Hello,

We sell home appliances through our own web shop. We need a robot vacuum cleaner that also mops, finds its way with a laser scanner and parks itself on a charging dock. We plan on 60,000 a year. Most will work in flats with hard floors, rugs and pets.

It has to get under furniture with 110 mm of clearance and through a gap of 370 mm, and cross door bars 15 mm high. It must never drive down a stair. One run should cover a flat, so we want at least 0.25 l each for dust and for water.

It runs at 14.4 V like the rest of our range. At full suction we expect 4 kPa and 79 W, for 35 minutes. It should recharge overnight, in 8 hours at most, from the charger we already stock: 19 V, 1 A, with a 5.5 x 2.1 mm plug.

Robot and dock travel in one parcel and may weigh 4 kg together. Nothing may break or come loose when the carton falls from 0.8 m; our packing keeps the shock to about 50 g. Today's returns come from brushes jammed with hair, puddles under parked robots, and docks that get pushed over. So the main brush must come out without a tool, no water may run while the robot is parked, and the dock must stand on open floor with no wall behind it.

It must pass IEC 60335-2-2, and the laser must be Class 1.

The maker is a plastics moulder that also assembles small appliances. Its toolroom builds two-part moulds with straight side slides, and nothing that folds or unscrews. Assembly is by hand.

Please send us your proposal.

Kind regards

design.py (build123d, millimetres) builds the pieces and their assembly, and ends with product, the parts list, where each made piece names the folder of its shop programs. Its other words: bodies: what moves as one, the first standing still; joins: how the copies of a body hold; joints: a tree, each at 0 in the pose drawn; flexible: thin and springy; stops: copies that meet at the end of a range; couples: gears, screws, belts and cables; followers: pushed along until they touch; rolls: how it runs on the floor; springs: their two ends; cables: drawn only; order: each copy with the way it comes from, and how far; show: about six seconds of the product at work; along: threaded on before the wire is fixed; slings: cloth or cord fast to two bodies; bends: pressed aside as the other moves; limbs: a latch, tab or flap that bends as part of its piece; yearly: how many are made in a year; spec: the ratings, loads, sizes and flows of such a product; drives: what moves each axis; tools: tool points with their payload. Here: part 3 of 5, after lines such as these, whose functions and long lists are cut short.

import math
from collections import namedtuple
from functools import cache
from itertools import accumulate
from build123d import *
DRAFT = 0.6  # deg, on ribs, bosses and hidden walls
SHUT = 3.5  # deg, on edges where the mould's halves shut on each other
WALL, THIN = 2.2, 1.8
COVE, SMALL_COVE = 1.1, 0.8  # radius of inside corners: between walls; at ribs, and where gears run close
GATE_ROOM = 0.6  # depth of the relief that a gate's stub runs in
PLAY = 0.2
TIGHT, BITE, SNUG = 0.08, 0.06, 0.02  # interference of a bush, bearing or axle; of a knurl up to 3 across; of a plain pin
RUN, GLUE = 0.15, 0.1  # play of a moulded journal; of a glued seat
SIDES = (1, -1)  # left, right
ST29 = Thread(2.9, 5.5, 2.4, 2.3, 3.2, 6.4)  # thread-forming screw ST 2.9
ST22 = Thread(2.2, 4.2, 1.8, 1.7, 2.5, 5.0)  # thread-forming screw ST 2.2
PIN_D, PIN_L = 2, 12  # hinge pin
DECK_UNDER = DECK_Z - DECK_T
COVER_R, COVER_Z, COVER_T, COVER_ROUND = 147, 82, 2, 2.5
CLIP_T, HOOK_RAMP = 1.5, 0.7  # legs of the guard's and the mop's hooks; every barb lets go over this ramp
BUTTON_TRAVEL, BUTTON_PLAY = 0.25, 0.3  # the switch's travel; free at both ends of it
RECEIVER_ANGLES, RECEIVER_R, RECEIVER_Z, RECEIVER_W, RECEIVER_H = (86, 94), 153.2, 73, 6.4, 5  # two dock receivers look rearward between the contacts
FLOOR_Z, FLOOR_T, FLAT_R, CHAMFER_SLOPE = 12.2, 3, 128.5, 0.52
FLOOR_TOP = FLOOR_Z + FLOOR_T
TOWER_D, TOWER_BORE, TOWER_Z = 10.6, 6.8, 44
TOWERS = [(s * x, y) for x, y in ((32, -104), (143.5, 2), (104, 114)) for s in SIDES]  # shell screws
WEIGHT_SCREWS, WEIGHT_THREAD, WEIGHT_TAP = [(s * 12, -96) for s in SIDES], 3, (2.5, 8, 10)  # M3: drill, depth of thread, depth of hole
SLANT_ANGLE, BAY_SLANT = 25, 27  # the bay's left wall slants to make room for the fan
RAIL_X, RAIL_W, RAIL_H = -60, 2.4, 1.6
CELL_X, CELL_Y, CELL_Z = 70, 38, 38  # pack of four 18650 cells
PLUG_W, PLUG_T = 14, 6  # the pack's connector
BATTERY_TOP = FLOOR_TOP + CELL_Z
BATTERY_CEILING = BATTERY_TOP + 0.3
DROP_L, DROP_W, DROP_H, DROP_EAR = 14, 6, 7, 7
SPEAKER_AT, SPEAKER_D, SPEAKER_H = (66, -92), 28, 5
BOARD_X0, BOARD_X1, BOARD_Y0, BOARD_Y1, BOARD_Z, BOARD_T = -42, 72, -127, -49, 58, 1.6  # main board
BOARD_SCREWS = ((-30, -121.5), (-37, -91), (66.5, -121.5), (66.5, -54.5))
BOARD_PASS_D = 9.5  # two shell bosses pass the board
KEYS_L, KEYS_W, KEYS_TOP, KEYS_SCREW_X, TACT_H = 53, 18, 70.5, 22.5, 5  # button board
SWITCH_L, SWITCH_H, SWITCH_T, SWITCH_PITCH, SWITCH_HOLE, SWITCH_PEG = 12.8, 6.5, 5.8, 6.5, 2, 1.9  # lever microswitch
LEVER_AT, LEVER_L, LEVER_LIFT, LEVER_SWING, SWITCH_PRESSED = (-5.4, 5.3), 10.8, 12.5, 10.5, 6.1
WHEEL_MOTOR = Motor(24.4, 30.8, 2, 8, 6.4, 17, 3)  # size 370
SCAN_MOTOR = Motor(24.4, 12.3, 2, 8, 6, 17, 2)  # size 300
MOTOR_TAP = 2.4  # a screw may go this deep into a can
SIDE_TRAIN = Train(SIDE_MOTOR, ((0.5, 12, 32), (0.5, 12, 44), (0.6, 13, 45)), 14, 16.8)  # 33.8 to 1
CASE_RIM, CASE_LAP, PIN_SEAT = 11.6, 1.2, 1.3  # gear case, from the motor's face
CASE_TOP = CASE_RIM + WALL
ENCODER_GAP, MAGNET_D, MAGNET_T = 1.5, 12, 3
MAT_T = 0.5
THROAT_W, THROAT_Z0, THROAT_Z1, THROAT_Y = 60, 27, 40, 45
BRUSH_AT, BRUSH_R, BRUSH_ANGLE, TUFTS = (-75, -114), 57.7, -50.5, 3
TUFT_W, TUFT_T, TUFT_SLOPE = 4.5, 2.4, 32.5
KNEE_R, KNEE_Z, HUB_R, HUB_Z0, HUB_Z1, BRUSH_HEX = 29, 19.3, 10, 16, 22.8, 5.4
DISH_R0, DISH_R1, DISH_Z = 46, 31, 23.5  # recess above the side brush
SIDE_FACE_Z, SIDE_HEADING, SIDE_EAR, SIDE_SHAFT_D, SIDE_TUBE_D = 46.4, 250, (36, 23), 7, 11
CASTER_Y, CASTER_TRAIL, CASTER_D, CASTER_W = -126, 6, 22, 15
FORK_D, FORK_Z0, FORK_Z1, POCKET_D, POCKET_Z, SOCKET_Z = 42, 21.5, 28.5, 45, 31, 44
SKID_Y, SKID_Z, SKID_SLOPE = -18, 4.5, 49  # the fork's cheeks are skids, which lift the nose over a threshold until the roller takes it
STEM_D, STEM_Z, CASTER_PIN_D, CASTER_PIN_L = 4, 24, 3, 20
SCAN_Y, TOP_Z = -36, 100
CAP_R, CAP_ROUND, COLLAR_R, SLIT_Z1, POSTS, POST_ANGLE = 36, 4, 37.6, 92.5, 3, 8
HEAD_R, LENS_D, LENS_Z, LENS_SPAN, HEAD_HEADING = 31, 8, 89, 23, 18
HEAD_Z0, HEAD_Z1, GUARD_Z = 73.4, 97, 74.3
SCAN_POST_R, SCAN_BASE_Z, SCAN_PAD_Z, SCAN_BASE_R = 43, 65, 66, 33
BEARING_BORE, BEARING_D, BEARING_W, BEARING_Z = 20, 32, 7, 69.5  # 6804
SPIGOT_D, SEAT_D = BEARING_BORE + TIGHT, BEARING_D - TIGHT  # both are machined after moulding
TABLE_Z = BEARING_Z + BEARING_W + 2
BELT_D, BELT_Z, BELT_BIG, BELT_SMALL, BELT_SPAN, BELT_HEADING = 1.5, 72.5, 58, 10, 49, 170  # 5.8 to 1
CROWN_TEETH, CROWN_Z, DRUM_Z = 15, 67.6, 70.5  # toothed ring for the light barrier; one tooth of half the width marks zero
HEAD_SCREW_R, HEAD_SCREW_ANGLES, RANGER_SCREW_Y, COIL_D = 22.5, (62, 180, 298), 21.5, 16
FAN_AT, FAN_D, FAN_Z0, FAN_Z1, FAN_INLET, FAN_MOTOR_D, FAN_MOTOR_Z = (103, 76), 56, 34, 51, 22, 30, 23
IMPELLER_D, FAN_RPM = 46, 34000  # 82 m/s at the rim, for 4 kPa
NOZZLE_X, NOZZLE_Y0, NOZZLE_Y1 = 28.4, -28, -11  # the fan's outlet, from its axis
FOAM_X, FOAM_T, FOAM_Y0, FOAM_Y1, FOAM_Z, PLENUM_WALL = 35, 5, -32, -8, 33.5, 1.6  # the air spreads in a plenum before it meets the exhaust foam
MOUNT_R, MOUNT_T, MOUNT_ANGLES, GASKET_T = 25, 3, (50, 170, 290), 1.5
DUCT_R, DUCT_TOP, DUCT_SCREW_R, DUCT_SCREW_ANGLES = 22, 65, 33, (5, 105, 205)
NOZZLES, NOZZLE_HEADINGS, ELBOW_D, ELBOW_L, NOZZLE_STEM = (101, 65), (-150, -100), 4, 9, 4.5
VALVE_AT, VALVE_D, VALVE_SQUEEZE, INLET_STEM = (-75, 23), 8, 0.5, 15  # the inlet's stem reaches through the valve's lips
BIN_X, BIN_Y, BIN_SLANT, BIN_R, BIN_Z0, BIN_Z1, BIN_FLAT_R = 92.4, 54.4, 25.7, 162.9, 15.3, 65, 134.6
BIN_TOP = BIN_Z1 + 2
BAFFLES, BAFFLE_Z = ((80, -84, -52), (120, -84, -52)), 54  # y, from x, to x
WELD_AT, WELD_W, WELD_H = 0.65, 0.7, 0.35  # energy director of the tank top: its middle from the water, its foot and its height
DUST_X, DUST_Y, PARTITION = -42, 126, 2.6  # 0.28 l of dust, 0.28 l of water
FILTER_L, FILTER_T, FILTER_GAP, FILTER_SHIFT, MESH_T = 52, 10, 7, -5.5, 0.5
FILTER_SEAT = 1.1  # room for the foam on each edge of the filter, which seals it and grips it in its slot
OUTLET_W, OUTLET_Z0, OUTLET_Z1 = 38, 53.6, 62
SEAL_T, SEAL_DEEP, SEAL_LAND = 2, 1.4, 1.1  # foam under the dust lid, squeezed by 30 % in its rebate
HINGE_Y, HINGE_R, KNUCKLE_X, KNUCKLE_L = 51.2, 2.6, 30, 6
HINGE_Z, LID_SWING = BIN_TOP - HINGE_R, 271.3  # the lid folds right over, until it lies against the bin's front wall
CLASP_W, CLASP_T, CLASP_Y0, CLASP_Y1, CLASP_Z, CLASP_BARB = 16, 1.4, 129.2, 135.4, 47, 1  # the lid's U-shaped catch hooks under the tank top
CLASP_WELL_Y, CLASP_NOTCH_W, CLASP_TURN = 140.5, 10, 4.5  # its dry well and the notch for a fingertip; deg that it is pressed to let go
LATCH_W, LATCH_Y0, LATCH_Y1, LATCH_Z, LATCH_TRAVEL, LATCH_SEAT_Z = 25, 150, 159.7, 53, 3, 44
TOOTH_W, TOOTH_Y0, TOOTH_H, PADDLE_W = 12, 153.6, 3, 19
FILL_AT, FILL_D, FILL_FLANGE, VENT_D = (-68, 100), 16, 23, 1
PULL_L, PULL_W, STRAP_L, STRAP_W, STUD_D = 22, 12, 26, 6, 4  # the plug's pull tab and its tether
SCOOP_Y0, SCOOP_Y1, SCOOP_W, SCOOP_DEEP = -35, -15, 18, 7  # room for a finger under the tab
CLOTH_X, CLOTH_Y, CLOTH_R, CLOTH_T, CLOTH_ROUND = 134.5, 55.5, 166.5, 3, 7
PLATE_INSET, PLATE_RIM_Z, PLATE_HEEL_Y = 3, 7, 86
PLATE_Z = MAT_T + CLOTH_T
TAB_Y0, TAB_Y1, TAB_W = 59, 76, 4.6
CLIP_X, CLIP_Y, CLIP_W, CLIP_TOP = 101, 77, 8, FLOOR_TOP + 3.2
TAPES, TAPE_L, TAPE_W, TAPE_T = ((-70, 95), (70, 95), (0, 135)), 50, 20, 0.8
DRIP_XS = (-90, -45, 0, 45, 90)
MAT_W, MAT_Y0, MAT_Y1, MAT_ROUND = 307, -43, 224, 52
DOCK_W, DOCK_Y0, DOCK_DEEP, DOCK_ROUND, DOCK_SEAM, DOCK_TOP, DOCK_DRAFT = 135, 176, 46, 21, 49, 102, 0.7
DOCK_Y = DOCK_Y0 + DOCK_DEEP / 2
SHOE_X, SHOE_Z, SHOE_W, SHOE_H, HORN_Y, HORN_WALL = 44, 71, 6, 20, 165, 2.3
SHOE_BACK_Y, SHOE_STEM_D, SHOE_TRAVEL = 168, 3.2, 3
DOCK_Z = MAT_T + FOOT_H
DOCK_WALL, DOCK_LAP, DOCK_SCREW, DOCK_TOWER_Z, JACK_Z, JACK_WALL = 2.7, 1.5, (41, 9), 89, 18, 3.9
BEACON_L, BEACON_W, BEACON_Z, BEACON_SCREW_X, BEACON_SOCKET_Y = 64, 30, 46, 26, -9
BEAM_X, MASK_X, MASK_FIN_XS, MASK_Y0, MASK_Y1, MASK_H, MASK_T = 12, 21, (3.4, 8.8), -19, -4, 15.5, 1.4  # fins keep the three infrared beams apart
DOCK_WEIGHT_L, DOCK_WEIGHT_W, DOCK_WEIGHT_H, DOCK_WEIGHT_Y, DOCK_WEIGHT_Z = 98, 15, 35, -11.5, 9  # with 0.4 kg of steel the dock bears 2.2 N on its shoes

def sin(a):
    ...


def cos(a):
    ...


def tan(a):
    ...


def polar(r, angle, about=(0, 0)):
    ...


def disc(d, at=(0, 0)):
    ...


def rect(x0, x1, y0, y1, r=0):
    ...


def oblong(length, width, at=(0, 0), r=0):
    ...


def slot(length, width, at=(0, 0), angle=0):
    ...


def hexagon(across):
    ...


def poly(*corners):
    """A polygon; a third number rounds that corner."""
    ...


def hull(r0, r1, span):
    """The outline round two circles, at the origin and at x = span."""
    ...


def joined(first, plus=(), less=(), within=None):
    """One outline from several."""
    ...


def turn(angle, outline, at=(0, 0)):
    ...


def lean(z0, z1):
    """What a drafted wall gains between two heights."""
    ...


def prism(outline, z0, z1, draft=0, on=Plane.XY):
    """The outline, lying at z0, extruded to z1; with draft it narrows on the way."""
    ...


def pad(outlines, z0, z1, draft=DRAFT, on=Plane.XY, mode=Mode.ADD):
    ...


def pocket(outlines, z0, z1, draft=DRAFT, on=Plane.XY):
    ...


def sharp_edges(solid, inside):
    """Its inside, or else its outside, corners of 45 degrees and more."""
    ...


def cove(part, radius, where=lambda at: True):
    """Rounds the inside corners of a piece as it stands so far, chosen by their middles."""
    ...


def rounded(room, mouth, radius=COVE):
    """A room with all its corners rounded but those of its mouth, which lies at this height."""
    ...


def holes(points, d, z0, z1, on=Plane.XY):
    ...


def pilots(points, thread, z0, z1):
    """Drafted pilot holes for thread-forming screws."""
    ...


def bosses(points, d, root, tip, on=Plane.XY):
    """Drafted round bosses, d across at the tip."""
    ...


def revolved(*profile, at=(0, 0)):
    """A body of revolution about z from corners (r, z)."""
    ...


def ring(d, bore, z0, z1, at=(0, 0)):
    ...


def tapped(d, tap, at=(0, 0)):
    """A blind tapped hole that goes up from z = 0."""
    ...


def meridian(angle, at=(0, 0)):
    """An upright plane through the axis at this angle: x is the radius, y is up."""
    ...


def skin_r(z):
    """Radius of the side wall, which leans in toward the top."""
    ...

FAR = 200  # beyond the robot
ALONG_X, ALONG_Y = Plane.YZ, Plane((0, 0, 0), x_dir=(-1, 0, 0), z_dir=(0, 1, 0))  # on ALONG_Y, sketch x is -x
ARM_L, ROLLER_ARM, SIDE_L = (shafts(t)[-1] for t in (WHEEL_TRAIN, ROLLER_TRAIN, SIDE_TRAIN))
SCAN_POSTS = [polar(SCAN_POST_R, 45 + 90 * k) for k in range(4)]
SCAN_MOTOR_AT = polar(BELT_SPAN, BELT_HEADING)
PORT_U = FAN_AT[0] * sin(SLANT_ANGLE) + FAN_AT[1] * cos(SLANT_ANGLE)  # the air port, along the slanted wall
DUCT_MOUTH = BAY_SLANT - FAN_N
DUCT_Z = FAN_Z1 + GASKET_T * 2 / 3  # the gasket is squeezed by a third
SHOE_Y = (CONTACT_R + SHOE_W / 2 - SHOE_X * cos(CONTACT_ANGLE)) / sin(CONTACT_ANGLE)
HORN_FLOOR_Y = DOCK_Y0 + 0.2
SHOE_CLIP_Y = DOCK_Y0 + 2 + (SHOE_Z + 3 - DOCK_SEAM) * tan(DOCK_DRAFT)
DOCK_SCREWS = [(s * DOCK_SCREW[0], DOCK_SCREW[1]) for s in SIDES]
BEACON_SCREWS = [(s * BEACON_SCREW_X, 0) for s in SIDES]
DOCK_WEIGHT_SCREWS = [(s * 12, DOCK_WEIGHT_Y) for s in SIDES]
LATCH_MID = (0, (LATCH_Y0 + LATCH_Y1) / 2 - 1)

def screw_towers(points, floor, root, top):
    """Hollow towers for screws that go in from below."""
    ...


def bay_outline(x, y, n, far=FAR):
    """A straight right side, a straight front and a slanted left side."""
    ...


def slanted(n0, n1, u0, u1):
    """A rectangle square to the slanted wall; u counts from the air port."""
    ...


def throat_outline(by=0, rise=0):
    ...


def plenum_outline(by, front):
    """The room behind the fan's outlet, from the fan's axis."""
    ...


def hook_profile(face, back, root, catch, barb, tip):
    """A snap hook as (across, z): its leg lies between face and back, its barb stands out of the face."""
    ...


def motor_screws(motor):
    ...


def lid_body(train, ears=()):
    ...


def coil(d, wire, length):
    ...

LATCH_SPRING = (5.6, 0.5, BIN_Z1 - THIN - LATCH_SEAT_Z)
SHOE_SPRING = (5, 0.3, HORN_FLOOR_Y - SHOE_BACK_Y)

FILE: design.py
def make_side_gear_lid():
    end = SIDE_FACE_Z - DISH_Z - 0.3
    with BuildPart() as part:
        lid_body(SIDE_TRAIN, [slot(2 * SIDE_EAR[1] + 7.6, 7.6, (SIDE_EAR[0], 0), 90)])
        pad(disc(SIDE_TUBE_D + 0.1, (SIDE_L, 0)), CASE_TOP, end)
        pocket(disc(SIDE_SHAFT_D + 0.05, (SIDE_L, 0)), CASE_RIM, end)
        holes([(SIDE_EAR[0], s * SIDE_EAR[1]) for s in SIDES], ST29.clear, CASE_RIM, CASE_TOP)
    return part.part


def tuft_plane(k):
    """Square to a tuft, where it leaves the arm's knee; z runs down the tuft."""
    a = 360 * k / TUFTS
    return Plane((*polar(KNEE_R, a), KNEE_Z), x_dir=(-sin(a), cos(a), 0), z_dir=(*polar(cos(TUFT_SLOPE), a), -sin(TUFT_SLOPE)))


def make_brush_tuft():
    with BuildPart() as part:
        pad(slot(TUFT_W, TUFT_T), 1, (BRUSH_R - KNEE_R) / cos(TUFT_SLOPE), 0)
    return part.part


def make_side_brush_hub():
    half, reach = TUFT_T / 2 + 1.1, 7
    end = polar(reach, -TUFT_SLOPE, (KNEE_R, KNEE_Z))
    up, knee = polar(half, 90 - TUFT_SLOPE), half * tan(TUFT_SLOPE / 2)
    with BuildPart() as part:
        add(revolved((0, HUB_Z0), (HUB_R - 0.6, HUB_Z0), (HUB_R, KNEE_Z), (HUB_R - 0.3, HUB_Z1), (0, HUB_Z1)))
        arm = poly((HUB_R - 2, KNEE_Z + half), (KNEE_R + knee, KNEE_Z + half, 3), (end[0] + up[0], end[1] + up[1]), (end[0] - up[0], end[1] - up[1]), (KNEE_R - knee, KNEE_Z - half, 1), (HUB_R - 2, KNEE_Z - half))
        for k in range(TUFTS):
            for s in SIDES:
                pad(arm, 0, s * (TUFT_W / 2 + 1.1), 14, meridian(360 * k / TUFTS))
        add([tuft_plane(k).location * make_brush_tuft() for k in range(TUFTS)], mode=Mode.SUBTRACT)
        pocket(hexagon(BRUSH_HEX), HUB_Z1, HUB_Z0 + THIN)  # the hexagon takes the drag, not the screw
        holes([(0, 0)], ST22.clear, HUB_Z0, HUB_Z1)
    return part.part


CASTER_AXLE = (CASTER_TRAIL, CASTER_D / 2)


def fork_holes():
    return [prism(disc(CASTER_PIN_D - SNUG, CASTER_AXLE), s * CASTER_W / 2, s * FORK_D, 0, ALONG_X) for s in SIDES]


def make_caster_fork():
    r, x, under = FORK_D / 2, CASTER_W / 2 + PLAY, FORK_Z1 - 2
    toe = SKID_Y + (FORK_Z0 - SKID_Z) / tan(SKID_SLOPE)
    with BuildPart() as part:
        side = poly((SKID_Y - 0.2, FORK_Z1 - 1), (SKID_Y, FORK_Z0), (toe, SKID_Z, 2), (CASTER_TRAIL + 4, SKID_Z, 2), (CASTER_TRAIL + 9, FORK_Z0), (CASTER_TRAIL + 9.2, FORK_Z1 - 1))
        add([prism(side, 0, s * r, 0, ALONG_X) & prism(rect(s * (x - 0.15), s * (x + 2.7), -r, r), FORK_Z1, 0, DRAFT) for s in SIDES])
        pad(disc(POCKET_D + 2), under, under + 0.5, 0)
        cove(part, COVE, lambda at: abs(at.Z - under) < 0.01)
        add(revolved((0, 0), (r, 0), (r - 0.1, FORK_Z0), (r - THIN, FORK_Z1 - 1.6), (0, FORK_Z1 - 1.6)), mode=Mode.INTERSECT)  # the skids end in the cup's wall
        add(revolved((r - THIN, FORK_Z0), (r, FORK_Z0), (r - 0.3, FORK_Z1, 3), (4.6, FORK_Z1, COVE), (4.5, POCKET_Z - 0.1), (0, POCKET_Z - 0.1), (0, STEM_Z), (4.4, STEM_Z), (4.5, under, COVE), (r - 2.1, under, 1)))
        add(fork_holes(), mode=Mode.SUBTRACT)
        holes([(0, 0)], STEM_D - TIGHT, STEM_Z, POCKET_Z)
    return part.part


def make_caster_roller():
    """Its end play leaves room for the stub of its gate."""
    r, h, bore = CASTER_D / 2, (CASTER_W - GATE_ROOM) / 2, CASTER_PIN_D / 2 + 0.1
    with BuildPart() as part:
        with BuildSketch(Plane.XZ):
            with BuildLine():
                crown = ThreePointArc((r - 1.5, -h), (r, 0), (r - 1.5, h))
                Polyline(crown @ 1, (bore, h), (bore, -h), crown @ 0)
            make_face()
        revolve(axis=Axis.Z)
        add([revolved((bore + 2, s * 1.2), (r - 3.4, s * 1.2), (r - 3.2, s * h), (bore + 1.8, s * h)) for s in SIDES], mode=Mode.SUBTRACT)
    return part.part


STEM_GROOVE = (3.2, SOCKET_Z + 0.1, SOCKET_Z + 0.75)  # for a DIN 6799 clip


def stem_profile():
    r, top = STEM_D / 2, SOCKET_Z + 2.6
    return [(0, STEM_Z - 1.3), (3, STEM_Z - 1.3), (3.2, STEM_Z - 1), (3.2, STEM_Z), (r, STEM_Z), (r, top - 0.4), (r - 0.4, top), (0, top)]


def make_caster_stem():
    """Knurled where the fork grips it."""
    with BuildPart() as part:
        add(revolved(*stem_profile()))
        add(ring(STEM_D + 1, *STEM_GROOVE), mode=Mode.SUBTRACT)
    return part.part


# ================================================================ scanner; each piece stands on the scanner's axis
def guard_slits(reach=COLLAR_R + 1):
    """The three slits between the posts; the first looks rearward."""
    with BuildPart() as slit:
        revolve(Plane.XZ * rect(CAP_R - 4, reach, COVER_Z, SLIT_Z1), Axis.Z, 360 / POSTS - POST_ANGLE)
        fillet([e for e in slit.edges().filter_by(GeomType.LINE) if abs((e % 0).Z) < 0.5], 1.8)
    return [Rot(0, 0, 90 + 360 * k / POSTS - 180 / POSTS + POST_ANGLE / 2) * slit.part for k in range(POSTS)]


def make_scanner_guard():
    inner = CAP_R - WALL
    with BuildPart() as part:
        add(revolved((0, TOP_Z - 2), (inner - 0.1, TOP_Z - 2, 2), (inner + 0.5, COVER_Z - 2.2), (COLLAR_R - THIN, COVER_Z - 2.4), (COLLAR_R - THIN + 0.1, GUARD_Z), (COLLAR_R, GUARD_Z), (COLLAR_R - 0.1, COVER_Z - 0.2),
                     (CAP_R + 0.3, COVER_Z - 0.2), (CAP_R, TOP_Z, CAP_ROUND), (0, TOP_Z)))
        pad([turn(45 + 90 * k, joined(disc(7, (SCAN_POST_R, 0)), [rect(COLLAR_R - 1, SCAN_POST_R, -3.5, 3.5)])) for k in range(4)], GUARD_Z, DECK_UNDER, 0)
        holes(SCAN_POSTS, ST22.clear, GUARD_Z, DECK_UNDER)
        add(guard_slits(), mode=Mode.SUBTRACT)
    return part.part


BARRIER_AT = (0, BELT_BIG / 2 - BELT_D / 2 - 1)


def make_scanner_base():
    top, r = SCAN_BASE_Z + THIN, SPIGOT_D / 2
    screws = [polar(s * SCAN_MOTOR.pitch / 2, BELT_HEADING + 90, SCAN_MOTOR_AT) for s in SIDES]
    with BuildPart() as part:
        arms = [slot(2 * SCAN_POST_R + 6.4, 6.4, angle=a) for a in (45, 135)]
        pad(joined(disc(2 * SCAN_BASE_R), [*arms, turn(BELT_HEADING, hull(22, 15.5, BELT_SPAN))]), SCAN_BASE_Z, top, 2)
        pad(disc(SCAN_MOTOR.d + 4.4, SCAN_MOTOR_AT), top, SCAN_PAD_Z + 2, 3)
        bosses(SCAN_POSTS, ST22.boss, top, GUARD_Z)
        add(revolved((0, top), (r + 1.8, top), (r + 1.7, BEARING_Z), (r, BEARING_Z), (r, TABLE_Z - 2.4), (r - 0.4, TABLE_Z - 2), (0, TABLE_Z - 2)))
        pocket(disc(COIL_D + 0.15), TABLE_Z - 2, TABLE_Z - 5, 0)
        pocket(disc(COIL_D - 0.4), SCAN_BASE_Z, TABLE_Z - 7, 1.5)
        holes([(0, 0)], 8, TABLE_Z - 7, TABLE_Z - 5)
        holes([SCAN_MOTOR_AT], SCAN_MOTOR.d + 0.6, SCAN_BASE_Z, SCAN_PAD_Z)
        holes([SCAN_MOTOR_AT], SCAN_MOTOR.boss + 0.1, SCAN_PAD_Z, SCAN_PAD_Z + 2)
        holes(screws, SCAN_MOTOR.screw + 0.3, SCAN_PAD_Z, SCAN_PAD_Z + 2)
        pocket(oblong(4 + GLUE, 8 + GLUE, BARRIER_AT), SCAN_BASE_Z, top, 0)
        pilots(SCAN_POSTS, ST22, GUARD_Z, GUARD_Z - 7)
    return part.part


HEAD_SCREWS = [polar(HEAD_SCREW_R, a) for a in HEAD_SCREW_ANGLES]
RANGER_SCREWS = [(-4, s * RANGER_SCREW_Y) for s in SIDES]


def make_scanner_rotor():
    drum, seat, under = BELT_BIG / 2 - BELT_D / 2, SEAT_D / 2, TABLE_Z - 2
    with BuildPart() as part:
        add(revolved((seat + 0.4, BEARING_Z), (seat + 2, BEARING_Z), (seat + 2.1, under, COVE), (drum - 2.1, under, COVE), (drum - 2, DRUM_Z), (drum + THIN, DRUM_Z), (drum + THIN, DRUM_Z + 1.1), (drum, DRUM_Z + 1.2),
                     (drum, BELT_Z + 1), (drum - 0.1, TABLE_Z), (seat - 1.4, TABLE_Z), (seat - 1.4, under), (seat, under), (seat, BEARING_Z + 0.4)))
        half = 90 / CROWN_TEETH
        tooth, index = (joined(disc(2 * drum - 0.4), less=[disc(2 * drum - 3.6)], within=poly((0, 0), polar(FAR, -half), polar(FAR, end))) for end in (half, 0))
        pad([index, *[turn(360 * k / CROWN_TEETH, tooth) for k in range(1, CROWN_TEETH)]], DRUM_Z, CROWN_Z, 0)
        bosses(RANGER_SCREWS, ST22.boss, under, under - 4.6)
        pilots(RANGER_SCREWS, ST22, TABLE_Z, TABLE_Z - 5.6)
        holes(HEAD_SCREWS, ST22.clear, under, TABLE_Z)
    return part.part


def lens_holes():
    return [prism(disc(LENS_D, (s * LENS_SPAN / 2, LENS_Z)), HEAD_R - 8, HEAD_R + 2, 0, ALONG_X) for s in SIDES]


def make_scanner_head():
    inner = BELT_BIG / 2 - BELT_D / 2 + 1.1
    with BuildPart() as part:
        add(revolved((0, HEAD_Z1 - 1.6), (inner - 0.3, HEAD_Z1 - 1.6, 1), (inner, HEAD_Z0), (HEAD_R, HEAD_Z0), (HEAD_R - 0.3, HEAD_Z1, 2.5), (0, HEAD_Z1)))
        bosses(HEAD_SCREWS, ST22.boss - 0.5, HEAD_Z1 - 1, TABLE_Z)
        pilots(HEAD_SCREWS, ST22, TABLE_Z, HEAD_Z1 - 4)
        add(lens_holes(), mode=Mode.SUBTRACT)
    return part.part


def make_scanner_pulley():
    """Its axis is x, the groove's middle x = 0."""
    floor = BELT_SMALL / 2 - BELT_D / 2
    with BuildPart() as part:
        revolve(poly((-2.2, 0), (-2.2, floor + 1.4), (-1.2, floor + 1.5), (-0.6, floor), (0.6, floor), (1.2, floor + 1.5), (2.2, floor + 1.4), (2.2, 0)), Axis.X)
        holes([(0, 0)], SCAN_MOTOR.shaft - BITE, -3, 3, ALONG_X)
    return part.part


# ================================================================ air: duct, gaskets, filters
def duct_outline():
    """Round the fan's axis, and along -x up to the bay's slanted wall."""
    return joined(rect(DUCT_MOUTH, 0, -DUCT_R, DUCT_R), [disc(2 * DUCT_R)])


def duct_room(out=1):
    """The tunnel, which narrows toward its round end, and so much of it outside its mouth."""
    by = lean(0, out)
    section = rect(2 - DUCT_R - by, DUCT_R - 2 + by, OUTLET_Z0 - by, DUCT_TOP - THIN + by)
    room = prism(section, DUCT_MOUTH - out, DUCT_R - 2, DRAFT, ALONG_X)
    room = room.fillet(DUCT_R - 3, room.edges().filter_by(Axis.Z).group_by(Axis.X)[-1])
    return room.fillet(2, [edge for edge in sharp_edges(room, False) if (edge @ 0.5).X > DUCT_MOUTH])


def plenum_room():
    """Open below, and toward the grille."""
    return rounded(prism(turn(SLANT_ANGLE, rect(NOZZLE_X, FOAM_X + FOAM_T + 4, FOAM_Y0 + 1, FOAM_Y1 - 1)), FOAM_Z, DUCT_TOP - THIN, DRAFT), FOAM_Z, SMALL_COVE)


def before_plenum():
    """What lies beyond the plenum's mouth, which leans back above the flange."""
    mouth = FOAM_X + FOAM_T + PLENUM_WALL
    return prism(poly((mouth, DUCT_Z), (FAR, DUCT_Z), (FAR, DUCT_TOP), (mouth - (DUCT_TOP - DUCT_Z) * tan(SHUT), DUCT_TOP)), -FAR, FAR, 0, meridian(SLANT_ANGLE))


def make_fan_duct():
    """A flat tunnel from the bin's outlet to the fan's inlet, and the plenum over the fan's outlet; it stands on the fan's axis."""
    with BuildPart() as part:
        ears = [turn(a + SLANT_ANGLE, slot(20, 7.6, (DUCT_SCREW_R - 6.2, 0))) for a in DUCT_SCREW_ANGLES]
        plenum = turn(SLANT_ANGLE, plenum_outline(PLENUM_WALL, FOAM_X + FOAM_T))
        screws = [polar(DUCT_SCREW_R, a + SLANT_ANGLE) for a in DUCT_SCREW_ANGLES]
        # the flange is oversize until the walls' roots are rounded
        pad(disc(FAR), DUCT_Z, DUCT_Z + 2, 0)
        pad([duct_outline(), plenum], DUCT_Z, DUCT_TOP)
        cove(part, COVE)
        flange = joined(duct_outline(), [disc(FAN_D - 4), *ears, turn(SLANT_ANGLE, rect(0, NOZZLE_X, NOZZLE_Y0, NOZZLE_Y1, 2))])
        pad(flange, DUCT_Z, DUCT_TOP, 0, mode=Mode.INTERSECT)
        holes(screws, ST29.head + 0.4, DUCT_Z + 2, DUCT_Z + 2 + COVE)
        pad(plenum, DUCT_Z, DUCT_TOP)
        pad(plenum, DUCT_Z, FOAM_Z)
        add([duct_room(), plenum_room(), before_plenum()], mode=Mode.SUBTRACT)
        holes([(0, 0)], FAN_INLET + 4, DUCT_Z, DUCT_Z + 4)
        # a notch for the fan's outlet, and two grooves for the exhaust foam
        pocket(turn(SLANT_ANGLE, rect(NOZZLE_X - 3, NOZZLE_X + 1, NOZZLE_Y0 - 0.5, NOZZLE_Y1 + 0.5)), FOAM_Z, DUCT_Z)
        pocket(turn(SLANT_ANGLE, rect(FOAM_X - 0.2, FOAM_X + FOAM_T, FOAM_Y0, FOAM_Y1)), FOAM_Z, DUCT_TOP - THIN)
        holes(screws, ST29.clear, DUCT_Z, DUCT_Z + 2)
    return part.part


def make_fan_gasket():
    with BuildPart() as part:
        add(ring(FAN_D - 8, FAN_INLET + 4, 0, GASKET_T))
    return part.part


def make_fan_mount():
    with BuildPart() as part:
        add(ring(2 * MOUNT_R, 0.97 * FAN_MOTOR_D, 0, MOUNT_T))
    return part.part


def make_exhaust_foam():
    with BuildPart() as part:
        pad(oblong(FOAM_Y1 - FOAM_Y0, DUCT_TOP - THIN - FOAM_Z, r=1), 0, FOAM_T, 0)
    return part.part


def make_outlet_gasket():
    with BuildPart() as part:
        pad(joined(oblong(OUTLET_W + 8, OUTLET_Z1 - OUTLET_Z0 + 6.4, r=2), less=[oblong(OUTLET_W, OUTLET_Z1 - OUTLET_Z0, r=2)]), 0, SEAL_T, 0)
    return part.part


FILTER_Z0 = BIN_Z0 + WALL + 1.2
FILTER_H = BIN_Z1 - SEAL_DEEP - FILTER_Z0


def make_filter_frame():
    with BuildPart() as part:
        pad(oblong(FILTER_L, FILTER_H), 0, FILTER_T)
        pocket(oblong(FILTER_L - 3.2, FILTER_H - 3.2), FILTER_T, 1.2)
        pocket([oblong(FILTER_L / 2 - 5, FILTER_H - 7, (s * (FILTER_L / 4 - 1.2), 0), 1) for s in SIDES], 0, 1.2, 0)
    return part.part


def make_filter_seal():
    with BuildPart() as part:
        pad(oblong(FILTER_T - 1, FILTER_H - 1, r=0.6), 0, SEAL_T, 0)
    return part.part


def make_filter_mesh():
    with BuildPart() as part:
        pad(oblong(FILTER_L - 0.4, FILTER_H - 0.4, r=1), 0, MESH_T, 0)
    return part.part


FLAP_W, FLAP_H, FLAP_T = THROAT_W + 6, THROAT_Z1 - THROAT_Z0 + 11, 0.5
FLAP_ROOT = FLAP_H / 2 - 6  # above this line it is bonded to the bin


def make_inlet_flap():
    with BuildPart() as part:
        pad(oblong(FLAP_W, FLAP_H, r=2), 0, FLAP_T, 0)
    return part.part


# ================================================================ dust bin and water tank
def bin_outline(inset=0):
    return joined(bay_outline(BIN_X - inset, BIN_Y + inset, BIN_SLANT - inset), within=disc(2 * (BIN_R - inset)))


def bin_body(inset=0):
    """The bin's shape, solid; its heel carries on the chassis's chamfer."""
    z, r = BIN_Z0 + inset, BIN_FLAT_R - inset / 4
    return prism(bin_outline(inset), BIN_Z1, BIN_Z0 - 1, DRAFT) & revolved((0, z), (r, z), (FAR, z + (FAR - r) * CHAMFER_SLOPE), (FAR, TOP_Z), (0, TOP_Z))


def dust_outline(by=0, front=BIN_Y - 5, slant=BIN_SLANT + 5):
    return bay_outline(-DUST_X + by, front, slant, DUST_Y + by)


def seal_outline(by):
    """The dust room's mouth, grown by this much."""
    return dust_outline(by, BIN_Y + WALL - by, BIN_SLANT - WALL + by)


def bin_ports(out=1):
    """What the side cores form: inlet and valve seat, outlet, and the hinge's two holes."""
    front = [prism(o, BIN_Y - out, BIN_Y + WALL + 0.6, 0, ALONG_Y) for o in (throat_outline(), disc(VALVE_D - VALVE_SQUEEZE, (-VALVE_AT[0], VALVE_AT[1])))]
    y = PORT_U * cos(SLANT_ANGLE) - BIN_SLANT * sin(SLANT_ANGLE)
    outlet = prism(oblong(OUTLET_W * cos(SLANT_ANGLE) - 2, OUTLET_Z1 - OUTLET_Z0, (y, (OUTLET_Z0 + OUTLET_Z1) / 2), 2), 0, FAR, 0, ALONG_X) - prism(bin_outline(WALL + 0.6), 0, FAR)
    return [front, [outlet], *[[prism(disc(PIN_D - SNUG, (HINGE_Y, HINGE_Z)), s * KNUCKLE_X, s * (KNUCKLE_X + KNUCKLE_L + 1), 0, ALONG_X)] for s in SIDES]]


def clasp_well(by=0):
    return rect(-CLASP_W / 2 - 1 - by, CLASP_W / 2 + 1 + by, DUST_Y + PARTITION + (lean(BIN_Z0, BIN_Z1) if by == 0 else -1), CLASP_WELL_Y + by)


def tank_outline(inset=0):
    """The water's surface."""
    latch_box = rect(-LATCH_W / 2 - WALL - inset, LATCH_W / 2 + WALL + inset, LATCH_Y0 - WALL - inset, FAR)
    return joined(bin_outline(WALL + inset), less=[dust_outline(PARTITION + inset), clasp_well(WALL + inset), latch_box])


def latch_notch():
    foot = LATCH_Z - LATCH_TRAVEL
    half = PADDLE_W / 2 + PLAY + (BIN_Z1 - foot) * tan(SHUT)
    return prism(rect(-half, half, LATCH_Y1 - 2, FAR), BIN_Z1, foot, SHUT)


def bin_rooms():
    """The tank round its baffles, the dust room, the well of the lid's catch and the latch's box."""
    root, hollow = BIN_Z0 + 0.8, bin_body(WALL)
    by = lean(root, BIN_Z1)
    walled = (dust_outline(PARTITION + by), clasp_well(WALL + by), rect(-LATCH_W / 2 - WALL - by, LATCH_W / 2 + WALL + by, LATCH_Y0 - WALL - by, FAR))
    dry = (dust_outline(0, BIN_Y - 6, BIN_SLANT + 6), clasp_well(), rect(-LATCH_W / 2 - 0.35, LATCH_W / 2 + 0.35, LATCH_Y0 - 0.35, FAR))
    baffles = [prism(rect(x0, x1, y - 1, y + 1), root, BAFFLE_Z, DRAFT) for y, x0, x1 in BAFFLES]
    rooms = [hollow - [prism(o, root, BIN_Z1, DRAFT) for o in walled] - baffles, *[hollow & prism(o, BIN_Z1, root, DRAFT) for o in dry]]
    return [rounded(room, BIN_Z1) for room in rooms]


def bin_shell():
    """Its floor and walls; the lower edges that slide in the bay are rounded."""
    body = bin_body()
    lower = [edge for edge in sharp_edges(body, False) if edge.geom_type != GeomType.CIRCLE and abs((edge % 0.5).Z) < 0.9 and (edge @ 0.5).Z < BIN_Z1 - 1]
    return body.fillet(COVE + WALL, lower) - bin_rooms()


@cache
def make_bin():
    root, n = BIN_Z0 + 0.8, BIN_SLANT - FILTER_GAP
    u0, u1 = (FILTER_SHIFT + s * (FILTER_L / 2 + FILTER_SEAT) for s in (-1, 1))
    by = lean(root, BIN_Z1)
    with BuildPart() as part:
        # what stands in its rooms: filter guides, the seat of the latch's spring and the ridge over the rail's groove
        back = n - FILTER_T - MESH_T
        pad(slanted(back - 2.2 - by, BIN_SLANT, u0 - 2 - by, u1 + 2 + by), root, BIN_Z1)
        pocket([slanted(back - by, n + by, u0 - by, u1 + by), slanted(back - 4, n - 2, u0 + 3.6, u1 - 3.6)], BIN_Z1, FILTER_Z0)
        pocket(slanted(n - 1, BIN_SLANT + 1, u0 + 2.4, u1 - 2.4), BIN_Z1, root)
        pad(rect(-LATCH_W / 2 - 1, LATCH_W / 2 + 1, LATCH_MID[1] - 1.2, LATCH_MID[1] + 1.2), root, LATCH_SEAT_Z)
        pad(disc(4, LATCH_MID), root, LATCH_SEAT_Z + 5)
        pad(rect(RAIL_X - RAIL_W / 2 - 2, RAIL_X + RAIL_W / 2 + 2, BIN_Y - 1, 128), root, BIN_Z0 + RAIL_H + WALL, 0)
        add(bin_body(WALL / 2), mode=Mode.INTERSECT)
        add(bin_shell())
        pocket(seal_outline(SEAL_LAND), BIN_Z1, BIN_Z1 - SEAL_DEEP, 0)
        lug = joined(disc(2 * HINGE_R, (HINGE_Y, HINGE_Z)), [poly((HINGE_Y, HINGE_Z - HINGE_R), (BIN_Y + 1, HINGE_Z - HINGE_R), (BIN_Y + 1, BIN_Z1), (HINGE_Y, BIN_Z1))])
        for s in SIDES:
            pad(lug, s * KNUCKLE_X, s * (KNUCKLE_X + KNUCKLE_L), 0, ALONG_X)
        pocket(rect(RAIL_X - RAIL_W / 2 - PLAY, RAIL_X + RAIL_W / 2 + PLAY, BIN_Y - 1, 126), BIN_Z0, BIN_Z0 + RAIL_H, 0)
        add([latch_notch(), *[p for group in bin_ports() for p in group]], mode=Mode.SUBTRACT)
    return part.part


def plug_outline(by=0):
    """Flange, pull tab and tether of the fill plug."""
    return joined(disc(FILL_FLANGE + 2 * by), [rect(-PULL_W / 2 - by, PULL_W / 2 + by, -PULL_L - by, 0, 3 + by), rect(-STRAP_W / 2 - by, STRAP_W / 2 + by, 0, STRAP_L + 4 + by, 2 + by)])


def scoop_outline(by=0):
    return rect(-SCOOP_W / 2 - by, SCOOP_W / 2 + by, SCOOP_Y0 - by, SCOOP_Y1 + by, 4 + by)


def make_tank_top():
    """Welded onto the bin by ultrasound, all round the tank; a step on the tank's side locates it."""
    fill = Pos(*FILL_AT)
    with BuildPart() as part:
        clasp = [rect(-CLASP_W / 2 - 0.3, CLASP_W / 2 + 0.3, DUST_Y, CLASP_Y1 + PLAY), rect(-CLASP_NOTCH_W / 2, CLASP_NOTCH_W / 2, DUST_Y, CLASP_WELL_Y, 2)]
        pad(joined(bin_outline(), less=[dust_outline(PARTITION / 2), *clasp]), BIN_Z1, BIN_TOP, 0)
        pad(fill * scoop_outline(THIN), BIN_Z1, BIN_TOP - SCOOP_DEEP - THIN)
        cove(part, COVE, lambda at: abs(at.Z - BIN_Z1) < 0.01)  # round the scoop's root
        step = prism(tank_outline(PLAY), BIN_Z1, BIN_Z1 - 1.2)
        step = step.fillet(COVE, [edge for edge in sharp_edges(step, False) if abs((edge % 0.5).Z) > 0.9])  # it follows the tank's round corners
        add(step - prism(tank_outline(1.4), BIN_Z1, BIN_Z1 - 1.2))
        # the energy director, drawn as moulded: it melts into the bin's rim
        pad(joined(tank_outline(-WELD_AT - WELD_W / 2), less=[tank_outline(WELD_W / 2 - WELD_AT)]), BIN_Z1, BIN_Z1 - WELD_H, 35)
        # the plug lies flush, with its tab over a scoop
        pad(fill * plug_outline(0.5 + THIN), BIN_Z1, BIN_Z1 - 2, 0)
        pocket(fill * plug_outline(0.5), BIN_TOP, BIN_Z1, 0)
        add(rounded(prism(fill * scoop_outline(), BIN_TOP, BIN_TOP - SCOOP_DEEP, DRAFT), BIN_TOP), mode=Mode.SUBTRACT)
        pocket([fill * disc(FILL_D), fill * disc(STUD_D - 0.3, (0, STRAP_L))], BIN_Z1, BIN_Z1 - 2, 0)
        pocket(rect(-TOOTH_W / 2 - PLAY, TOOTH_W / 2 + PLAY, TOOTH_Y0 - PLAY, LATCH_Y1 + 0.5), BIN_Z1, BIN_TOP, 0)
    return part.part


def clasp_body():
    """What lies between the two leaning sides of the lid's catch."""
    return prism(rect(-CLASP_W / 2, CLASP_W / 2, DUST_Y, FAR), BIN_Z1, CLASP_Z, SHUT)


def make_dust_lid():
    t, front, rear, foot = CLASP_T, CLASP_Y0, CLASP_Y1, CLASP_Z
    with BuildPart() as part:
        pad(dust_outline(PARTITION / 2 - 0.3, BIN_Y, BIN_SLANT), BIN_Z1, BIN_TOP, 0)
        knuckle = joined(disc(2 * HINGE_R, (HINGE_Y, HINGE_Z)), [rect(HINGE_Y, BIN_Y + 1, BIN_Z1, BIN_TOP)])
        for s in SIDES:
            pad(knuckle, s * (KNUCKLE_X - PLAY), s * (KNUCKLE_X - KNUCKLE_L), 0, ALONG_X)
        holes([(HINGE_Y, HINGE_Z)], PIN_D + PLAY, -KNUCKLE_X, KNUCKLE_X, ALONG_X)
        # the catch: a fingertip presses its free leg forward with 6 N, and lifts the lid by it; the slope of its barb draws the lid onto its seal
        pad([rect(-CLASP_W / 2, CLASP_W / 2, y0, y1) for y0, y1 in ((DUST_Y, front + t), (rear - t, rear))], BIN_Z1, BIN_TOP, 0)
        spring = poly((front, BIN_Z1), (front + PLAY, foot, 2.4), (rear - 0.8, foot, 2.4), (rear - PLAY, BIN_Z1 - 3.5), (rear + CLASP_BARB, BIN_Z1 - 1), (rear + CLASP_BARB, BIN_Z1 - 0.3), (rear + PLAY, BIN_Z1),
                      (rear - t, BIN_Z1), (rear - t - 0.7, foot + t, 1.1), (front + t + PLAY, foot + t, 1.1), (front + t, BIN_Z1))
        add(prism(spring, -CLASP_W, CLASP_W, 0, ALONG_X) & clasp_body())
    return part.part


def make_lid_seal():
    """A frame round the dust room; its wide side covers the filter and its guides."""
    window = dust_outline(-3, BIN_Y + WALL + 3, BIN_SLANT - FILTER_GAP - FILTER_T - 4)
    with BuildPart() as part:
        pad(joined(seal_outline(SEAL_LAND - 0.15), less=[window]), 0, SEAL_T, 0)
    return part.part


def make_bin_latch():
    with BuildPart() as part:
        pad(rect(-LATCH_W / 2, LATCH_W / 2, LATCH_Y0, LATCH_Y1, 1), LATCH_Z, BIN_Z1)
        pad(rect(-PADDLE_W / 2, PADDLE_W / 2, LATCH_Y1 - 1, BIN_R + 1.6, 1), LATCH_Z, LATCH_Z + 2.4, 0)
        top = BIN_TOP + TOOTH_H
        pad(poly((TOOTH_Y0, BIN_Z1 - 1), (LATCH_Y1 - 0.2, BIN_Z1 - 1), (LATCH_Y1 - 0.2, BIN_Z1), (LATCH_Y1 - 0.3, top), (LATCH_Y1 - 1.1, top), (TOOTH_Y0, BIN_TOP - 0.4)), -TOOTH_W / 2, TOOTH_W / 2, 0, ALONG_X)
        pocket(rect(-LATCH_W / 2 + THIN, LATCH_W / 2 - THIN, LATCH_Y0 + 1, LATCH_Y1 - THIN, 1), LATCH_Z, BIN_Z1 - THIN)
    return part.part


def make_latch_spring():
    return coil(*LATCH_SPRING)


def make_fill_plug():
    r, stud = FILL_D / 2, STUD_D / 2
    with BuildPart() as part:
        pad(plug_outline(), 0, THIN, 0)
        add(revolved((r - 1.8, 0), (r - 1.7, -4.4), (r - 0.4, -4.4), (r + 0.6, -2.9), (r + 0.6, -2.3), (r + 0.25, -2), (r + 0.25, 0)))
        add(revolved((0, 0), (0, -4.4), (stud - 0.8, -4.4), (stud + 0.6, -2.6), (stud + 0.6, -2), (stud, -2), (stud, 0), at=(0, STRAP_L)))
        holes([(0, 0)], VENT_D, 0, THIN)  # lets air in as the pump draws
    return part.part


# ================================================================ mop
def mop_outline(inset=0):
    with BuildSketch() as sketch:
        add(joined(rect(inset - CLOTH_X, CLOTH_X - inset, CLOTH_Y + inset, FAR), within=disc(2 * (CLOTH_R - inset))))
        fillet(sketch.vertices().group_by(Axis.Y)[-1], 22 - inset)
        fillet(sketch.vertices().group_by(Axis.Y)[0], CLOTH_ROUND - inset)
    return sketch.face()


def clip_taper(side):
    """A clip and the window under its barb share their leaning sides."""
    return prism(rect(side * (CLIP_X - 4), side * (CLIP_X + 2), CLIP_Y - CLIP_W / 2, CLIP_Y + CLIP_W / 2), PLATE_Z, CLIP_TOP, SHUT)


def clip_windows(top):
    return [clip_taper(s) & prism(rect(s * CLIP_X, s * FAR, 0, FAR), PLATE_Z, top) for s in SIDES]


def make_mop_plate():
    top, (x, y) = PLATE_Z + 2, NOZZLES
    with BuildPart() as part:
        pad(mop_outline(PLATE_INSET), PLATE_Z, FLOOR_Z, 1)
        add(rounded(prism(mop_outline(PLATE_INSET + 2.4), FLOOR_Z, top, 1), FLOOR_Z), mode=Mode.SUBTRACT)
        pocket(poly((0, PLATE_RIM_Z), (PLATE_HEEL_Y, PLATE_RIM_Z), (PLATE_HEEL_Y + 10, FLOOR_Z + 1), (0, FLOOR_Z + 1)), -FAR, FAR, 0, ALONG_X)
        # a trough under the nozzles shares out the water; ribs bear on the chassis
        pad(oblong(2 * x + 11, 9.6, (0, y + 0.9), 3), top - 0.5, FLOOR_Z - 3)
        pocket(oblong(2 * x + 8, 6.6, (0, y + 0.9), 1.6), FLOOR_Z - 3, top)
        holes([(k, y + 0.9) for k in DRIP_XS], 2, PLATE_Z, top)
        pad([rect(k - 0.7, k + 0.7, y + 5, math.sqrt(FLAT_R ** 2 - k ** 2) + 6) for k in (-90, -45, 0, 45, 90)], top - 0.5, FLOOR_Z)
        for s in SIDES:
            clip = hook_profile(s * CLIP_X, s * (CLIP_X - CLIP_T), top, FLOOR_TOP, s * (CLIP_X + 0.7), CLIP_TOP)
            add(prism(clip, -CLIP_Y - CLIP_W, -CLIP_Y + CLIP_W, 0, Plane.XZ) & clip_taper(s))
        add(clip_windows(top), mode=Mode.SUBTRACT)
        pocket([oblong(TAPE_L + 0.4, TAPE_W + 0.4, p) for p in TAPES], PLATE_Z, PLATE_Z + TAPE_T, 0)
    return part.part


def make_mop_cloth():
    with BuildPart() as part:
        pad(mop_outline(), 0, CLOTH_T, 0)
    return part.part


def make_cloth_tab():
    with BuildPart() as part:
        pad(oblong(TAB_Y1 - TAB_Y0, TAB_W, r=0.6), 0, 0.5, 0)
    return part.part


# ================================================================ dock; body and hood stand on the dock's own centre
def dock_outline(inset=0):
    return oblong(DOCK_W - 2 * inset, DOCK_DEEP - 2 * inset, r=DOCK_ROUND - inset)

JACK_X = DOCK_W / 2 - (DOCK_SEAM - JACK_Z) * tan(DOCK_DRAFT)
JACK_PLACE = Rot(0, 0, 90) * Pos(0, JACK_X, JACK_Z) * Rot(-90 - DOCK_DRAFT, 0, 0)  # at the right end, so that the back can stand against a wall


def jack_hole(out=1):
    return JACK_PLACE * prism(disc(8.2), -JACK_WALL - PLAY, out)


def make_dock_body():
    with BuildPart() as part:
        pad(dock_outline(), DOCK_SEAM, DOCK_Z, DOCK_DRAFT)
        fillet(part.faces().sort_by(Axis.Z)[0].edges(), 2)
        pad(dock_outline(DOCK_LAP + 0.1), DOCK_SEAM, DOCK_SEAM + 2, 0)
        add(rounded(prism(dock_outline(DOCK_WALL), DOCK_SEAM + 2, DOCK_Z + DOCK_WALL, DOCK_DRAFT), DOCK_SEAM + 2, DOCK_WALL / 2), mode=Mode.SUBTRACT)
        bosses(DOCK_SCREWS, TOWER_D, DOCK_Z + 1, DOCK_TOWER_Z)
        pocket([disc(TOWER_BORE + 1.2, p) for p in DOCK_SCREWS], DOCK_Z, DOCK_TOWER_Z - 2)
        holes(DOCK_SCREWS, ST29.clear, DOCK_TOWER_Z - 2, DOCK_TOWER_Z)
        bosses(BEACON_SCREWS, ST29.boss, DOCK_Z + 1, BEACON_Z)
        holes(BEACON_SCREWS, ST29.pilot, BEACON_Z, BEACON_Z - 8.6)
        pocket([disc(3.6, p) for p in BEACON_SCREWS], DOCK_Z, BEACON_Z - 10.4)
        screw_towers(DOCK_WEIGHT_SCREWS, DOCK_Z, DOCK_Z + 1, DOCK_WEIGHT_Z)
        floor = DOCK_Z + DOCK_WALL - 0.5
        pad(rect(2 - DOCK_W / 2, JACK_WALL - JACK_X + (JACK_Z - floor) * tan(DOCK_DRAFT), -9, 9), floor, JACK_Z + 9, DOCK_DRAFT)  # a flat for the jack's nut
        add(jack_hole(), mode=Mode.SUBTRACT)
    return part.part


def make_dock_weight():
    """A length of flat bar."""
    with BuildPart() as part:
        pad(oblong(DOCK_WEIGHT_L, DOCK_WEIGHT_W, (0, DOCK_WEIGHT_Y)), 0, DOCK_WEIGHT_H, 0)
        add([tapped(WEIGHT_THREAD, WEIGHT_TAP, p) for p in DOCK_WEIGHT_SCREWS], mode=Mode.SUBTRACT)
    return part.part


def mask_room():
    """Under the beam mask's roof; it is open to the front and to the rear."""
    return prism(rect(MASK_T - MASK_X, MASK_X - MASK_T, MASK_Y0 - 1, MASK_Y1 + 1), 0, MASK_H - MASK_T, DRAFT)


def mask_ends():
    """What lies between the mask's leaning front and rear."""
    return prism(rect(-FAR, FAR, MASK_Y0, MASK_Y1), 0, MASK_H, SHUT)


def make_beam_mask():
    """It stands over the three senders, on the board and under its two screws."""
    with BuildPart() as part:
        add(prism(rect(-MASK_X - 0.2, MASK_X + 0.2, -FAR, FAR), 0, MASK_H, DRAFT) & mask_ends())
        for s, at in zip(SIDES, BEACON_SCREWS):
            pad(joined(disc(7, at), [poly((s * (MASK_X - MASK_T), MASK_Y1 - 3), (s * (MASK_X + 1), MASK_Y1 - 3), at, (s * (MASK_X - MASK_T), at[1]))]), 0, MASK_T, 0)
        add(mask_room(), mode=Mode.SUBTRACT)
        inset = MASK_H * tan(SHUT)
        pad([rect(s * x - MASK_T / 2, s * x + MASK_T / 2, MASK_Y0 + inset, MASK_Y1 - inset) for x in MASK_FIN_XS for s in SIDES], MASK_H - MASK_T, 4)
        holes(BEACON_SCREWS, ST29.clear, 0, MASK_T)
    return part.part


def shoe_outline(by, x=0):
    return slot(SHOE_H + 2 * by, SHOE_W + 2 * by, (x, SHOE_Z), 90)


def make_dock_hood():
    floor, tip = HORN_FLOOR_Y - DOCK_Y, HORN_Y - DOCK_Y
    with BuildPart() as part:
        pad(dock_outline(), DOCK_SEAM, DOCK_TOP, DOCK_DRAFT)
        fillet(part.faces().sort_by(Axis.Z)[-1].edges(), 1)
        pad([shoe_outline(HORN_WALL + 0.3, s * SHOE_X) for s in SIDES], floor + 1.4, tip, 1, ALONG_Y)
        add(rounded(prism(dock_outline(2), DOCK_SEAM, DOCK_TOP - 2, DOCK_DRAFT), DOCK_SEAM), mode=Mode.SUBTRACT)
        pocket(dock_outline(DOCK_LAP), DOCK_SEAM, DOCK_SEAM + 2.2, 0)
        pocket([shoe_outline(0.3, s * SHOE_X) for s in SIDES], tip, floor, DRAFT, ALONG_Y)
        stops = [oblong(2, 6, (s * SHOE_X, SHOE_Z + t * (SHOE_H / 2 - 2.4))) for s in SIDES for t in SIDES]
        pad(stops, floor + 0.5, SHOE_BACK_Y + SHOE_TRAVEL - DOCK_Y, DRAFT, ALONG_Y)
        holes([(s * SHOE_X, SHOE_Z) for s in SIDES], SHOE_STEM_D + PLAY, floor, floor + 3, ALONG_Y)
        bosses(DOCK_SCREWS, ST29.boss, DOCK_TOP - 1, DOCK_TOWER_Z)
        cove(part, SMALL_COVE, lambda at: at.Z > DOCK_TOP - 2.01)
        holes(DOCK_SCREWS, ST29.pilot, DOCK_TOWER_Z, DOCK_TOP - 2)
    return part.part


SHOE_GROOVE = SHOE_CLIP_Y - SHOE_Y


def make_contact_shoe():
    """A bar along x with round ends; its stem points to +y."""
    r, half, back = SHOE_W / 2, SHOE_H / 2, SHOE_BACK_Y - SHOE_Y
    with BuildPart() as part:
        revolve(joined(slot(SHOE_H, SHOE_W), within=rect(-half, half, 0, r)), Axis.X)
        pad(slot(SHOE_H, SHOE_W), 0, back, 0, ALONG_Y)
        stem = SHOE_STEM_D / 2
        revolve(poly((0, back), (stem, back), (stem, SHOE_GROOVE), (1.15, SHOE_GROOVE), (1.15, SHOE_GROOVE + 0.65), (stem, SHOE_GROOVE + 0.65), (stem, SHOE_GROOVE + 3.6), (stem - 0.4, SHOE_GROOVE + 4), (0, SHOE_GROOVE + 4)), Axis.Y)
    return part.part


def make_contact_spring():
    return coil(*SHOE_SPRING)


def make_mat():
    with BuildPart() as part:
        pad(rect(-MAT_W / 2, MAT_W / 2, MAT_Y0, MAT_Y1, MAT_ROUND), 0, MAT_T, 0)
    return part.part


# ================================================================ circuit boards, bare
def board(outline, *drills):
    with BuildPart() as part:
        pad(outline, 0, BOARD_T, 0)
        for points, d in drills:
            holes(points, d, 0, BOARD_T)
    return part.part


def make_main_board():
    return board(rect(BOARD_X0, BOARD_X1, BOARD_Y0, BOARD_Y1, 2), (BOARD_SCREWS, 3.2), (TOWERS[:2], BOARD_PASS_D))


def make_button_board():
    return board(oblong(KEYS_L, KEYS_W, r=2), ([(s * KEYS_SCREW_X, 0) for s in SIDES], 2.7))


def make_beacon_board():
    return board(oblong(BEACON_L, BEACON_W, r=2), (BEACON_SCREWS, 3.2))


# ================================================================ bought parts
def screw(d, head, head_h, length, point):
    with BuildPart() as part:
        tip = (d / 10, -length) if point else (0.38 * d, -length)
        add(revolved((0, -length), tip, (d / 2, -length + (0.8 if point else 0.12) * d), (d / 2, 0), (head / 2, 0), (head / 2, 0.5 * head_h), (0.32 * head, head_h), (0, head_h)))
        pocket([oblong(0.5 * head, 0.13 * head), oblong(0.13 * head, 0.5 * head)], head_h, 0.4 * head_h, 0)
    return part.part


@cache
def make_tapping_screw(thread, length):
    return screw(thread.d, thread.head, thread.head_h, length, True)


@cache
def make_machine_screw(d, length):
    return screw(d, 2 * d, 0.8 * d, length, False)


@cache
def make_pin(d, length):
    with BuildPart() as part:
        add(revolved((0, 0), (0.4 * d, 0), (d / 2, d / 10), (d / 2, length - d / 10), (0.4 * d, length), (0, length)))
    return part.part


def make_knurled_pin(d, length, knurl):
    """The knurl, at its upper end, is drawn as a plain step."""
    r, crest = d / 2, (d + BITE) / 2
    with BuildPart() as part:
        add(revolved((0, 0), (r - 0.2, 0), (r, 0.2), (r, length - knurl - 0.3), (crest, length - knurl), (crest, length - 0.2), (r - 0.2, length), (0, length)))
    return part.part


@cache
def make_ring(d, bore, length):
    """Bushes, bearing rings, coils and the encoder's magnet."""
    with BuildPart() as part:
        add(ring(d, bore, 0, length))
    return part.part


def make_e_clip(groove, d):
    with BuildPart() as part:
        add(ring(d, groove, 0, 0.6))
        pocket(poly((0, -0.4 * groove), (d, -0.8 * groove), (d, 0.8 * groove), (0, 0.4 * groove)), 0, 0.6, 0)
    return part.part


def make_motor(motor):
    """The can; its face is z = 0, its shaft points to +z."""
    r, back = motor.d / 2, -motor.length
    with BuildPart() as part:
        add(revolved((motor.shaft / 2 + 0.02, 1.4), (motor.boss / 2, 1.4), (motor.boss / 2, 0), (r, 0, 0.8), (r, back + 2), (r - 0.4, back + 2), (r - 0.4, back), (motor.shaft / 2 + 0.02, back)))
        pad([oblong(0.4, 2, (s * (r - 3), 0)) for s in SIDES], back, back - ENCODER_GAP, 0)
        holes(motor_screws(motor), motor.screw, 0, -MOTOR_TAP)
    return part.part


def make_motor_shaft(motor, tail=0):
    with BuildPart() as part:
        pad(disc(motor.shaft), -motor.length - tail, motor.shaft_l, 0)
    return part.part


ENCODER_Z = -WHEEL_MOTOR.length - ENCODER_GAP - 1.2
ENCODER_TAIL = ENCODER_GAP + 1.2 + 1 + MAGNET_T


def make_encoder_board():
    """With its Hall sensor and its six-pin socket; its back is z = 0."""
    with BuildPart() as part:
        pad(joined(disc(WHEEL_MOTOR.d - 1), less=[disc(4)]), 0, 1.2, 0)
        pad([oblong(1.6, 4, (MAGNET_D / 2 + 1.6, 0)), oblong(3.4, 10, (-MAGNET_D / 2 - 2.6, 0))], 0, -4, 0)
    return part.part


def make_switch():
    top = SWITCH_H - 1.5
    with BuildPart() as part:
        pad(rect(-SWITCH_L / 2, SWITCH_L / 2, top - SWITCH_H, top), 0, SWITCH_T, 0)
        pad([rect(x - 0.25, x + 0.25, -5, -1) for x in (-5.08, 0, 5.08)], SWITCH_T / 2 - 0.6, SWITCH_T / 2 + 0.6, 0)
        holes([(s * SWITCH_PITCH / 2, 0) for s in SIDES], SWITCH_HOLE, 0, SWITCH_T)
        pad(disc(1.5, LEVER_AT), 0, SWITCH_T, 0)
        holes([LEVER_AT], 1.6, SWITCH_T / 2 - 1.7, SWITCH_T / 2 + 1.7)
        holes([LEVER_AT], 0.76, 0, SWITCH_T)
    return part.part


def make_switch_lever():
    """Along x from its hinge."""
    with BuildPart() as part:
        pad([disc(1.2), rect(0, LEVER_L, -0.15, 0.15)], -1.6, 1.6, 0)
        pad(disc(0.7), -SWITCH_T / 2, SWITCH_T / 2, 0)
    return part.part


def make_tact_switch():
    with BuildPart() as part:
        pad(oblong(6, 6), 0, 3.5, 0)
        pad([oblong(9, 0.7, (0, s * 2.25)) for s in SIDES], 0, 0.3, 0)
        holes([(0, 0)], 3.6, 3.5, 2.5 - BUTTON_TRAVEL)
    return part.part


def make_tact_plunger():
    with BuildPart() as part:
        pad(disc(3.5), 2.5, TACT_H, 0)
    return part.part


def make_drop_sensor():
    """It looks down; its flange lies on z = 0."""
    with BuildPart() as part:
        pad(oblong(DROP_W, DROP_L, r=1), 0, -DROP_H, 0)
        pad(joined(oblong(DROP_W + 2, DROP_L + 2, r=1), [slot(DROP_EAR + 5, 5, (-DROP_EAR / 2, 0))]), 0, 1.6, 0)
        holes([(-DROP_EAR, 0)], ST22.clear, 0, 1.6)
        pad([disc(3, (0, s * 3.5)) for s in SIDES], -DROP_H, -DROP_H - 0.6, 0)
    return part.part


def make_eye():
    """An infrared module that looks along +x; the origin is under its screw."""
    with BuildPart() as part:
        pad(rect(-3, 4, -3, 3, 1), 0, 1.6, 0)
        pad(rect(3.4, 8, -6.5, 6.5, 1), 0, 9, 0)
        pad([disc(3.6, (s * 3, 5.4)) for s in SIDES], 8, 8.8, 0, ALONG_X)
        holes([(0, 0)], ST22.clear, 0, 1.6)
    return part.part


def make_receiver():
    """It looks along +x through its dark nose; the origin is on top of its ear, at the screw."""
    half = RECEIVER_W / 2
    with BuildPart() as part:
        pad(rect(-2.6, 4, -half, half, 1), 0, -1.6, 0)
        pad(rect(3, skin_r(RECEIVER_Z) - RECEIVER_R - PLAY, -half, half, 0.5), 0, -RECEIVER_H, 0)
        holes([(0, 0)], ST22.clear, 0, -1.6)
    return part.part


def make_speaker():
    r = SPEAKER_D / 2
    with BuildPart() as part:
        add(revolved((0, 1.4), (r - 2, 0.4), (r - 1.6, 0), (r, 0), (r, 2.4), (r - 5, 3), (r - 5, SPEAKER_H), (0, SPEAKER_H)))
    return part.part


def make_battery():
    with BuildPart() as part:
        pad(rect(-CELL_Y / 2, CELL_Y / 2, 0, CELL_Z, 9), -CELL_X / 2, CELL_X / 2, 0, ALONG_X)
    return part.part


def make_battery_connector():
    """Shut in between the bay's roof and the main board; its three sprung contacts bear on the pack's pads."""
    with BuildPart() as part:
        pad(oblong(PLUG_W + 4, PLUG_T + 3), BATTERY_CEILING + THIN, BOARD_Z - 0.05, 0)
        pad(oblong(PLUG_W, PLUG_T), BATTERY_CEILING, BATTERY_CEILING + THIN, 0)
        pad([oblong(2.4, 3, (x, 0)) for x in (-4, 0, 4)], BATTERY_CEILING, BATTERY_TOP, 0)
    return part.part


def make_fan_housing():
    def volute(inset):
        return joined(disc(FAN_D - 2 - 2 * inset, (0, -1)), [rect(0, NOZZLE_X + inset, NOZZLE_Y0 + inset, NOZZLE_Y1 - inset)])

    with BuildPart() as part:
        pad(volute(0), FAN_Z0, FAN_Z1, 0)
        pad(disc(FAN_MOTOR_D), FAN_Z0, FAN_MOTOR_Z, 0)
        pocket(volute(1.5), FAN_Z0 + 1.5, FAN_Z1 - 1.5, 0)
        holes([(0, 0)], FAN_INLET, FAN_Z1, FAN_Z1 - 1.5)
        holes([(0, 0)], 3.05, FAN_Z0 + 1.5, FAN_MOTOR_Z + 2)
    return part.part


def make_fan_impeller():
    floor = FAN_Z0 + 2
    with BuildPart() as part:
        pad(disc(IMPELLER_D), floor, floor + 1.2, 0)
        pad(disc(3), FAN_MOTOR_Z + 2.1, floor, 0)
        pad(disc(9), floor, floor + 7, 20)
        pad([turn(40 * k + 55, rect(0, IMPELLER_D / 2 - 7, -0.5, 0.5), polar(9.5, 40 * k)) for k in range(9)], floor, FAN_Z1 - 2.2, 0)
    return part.part
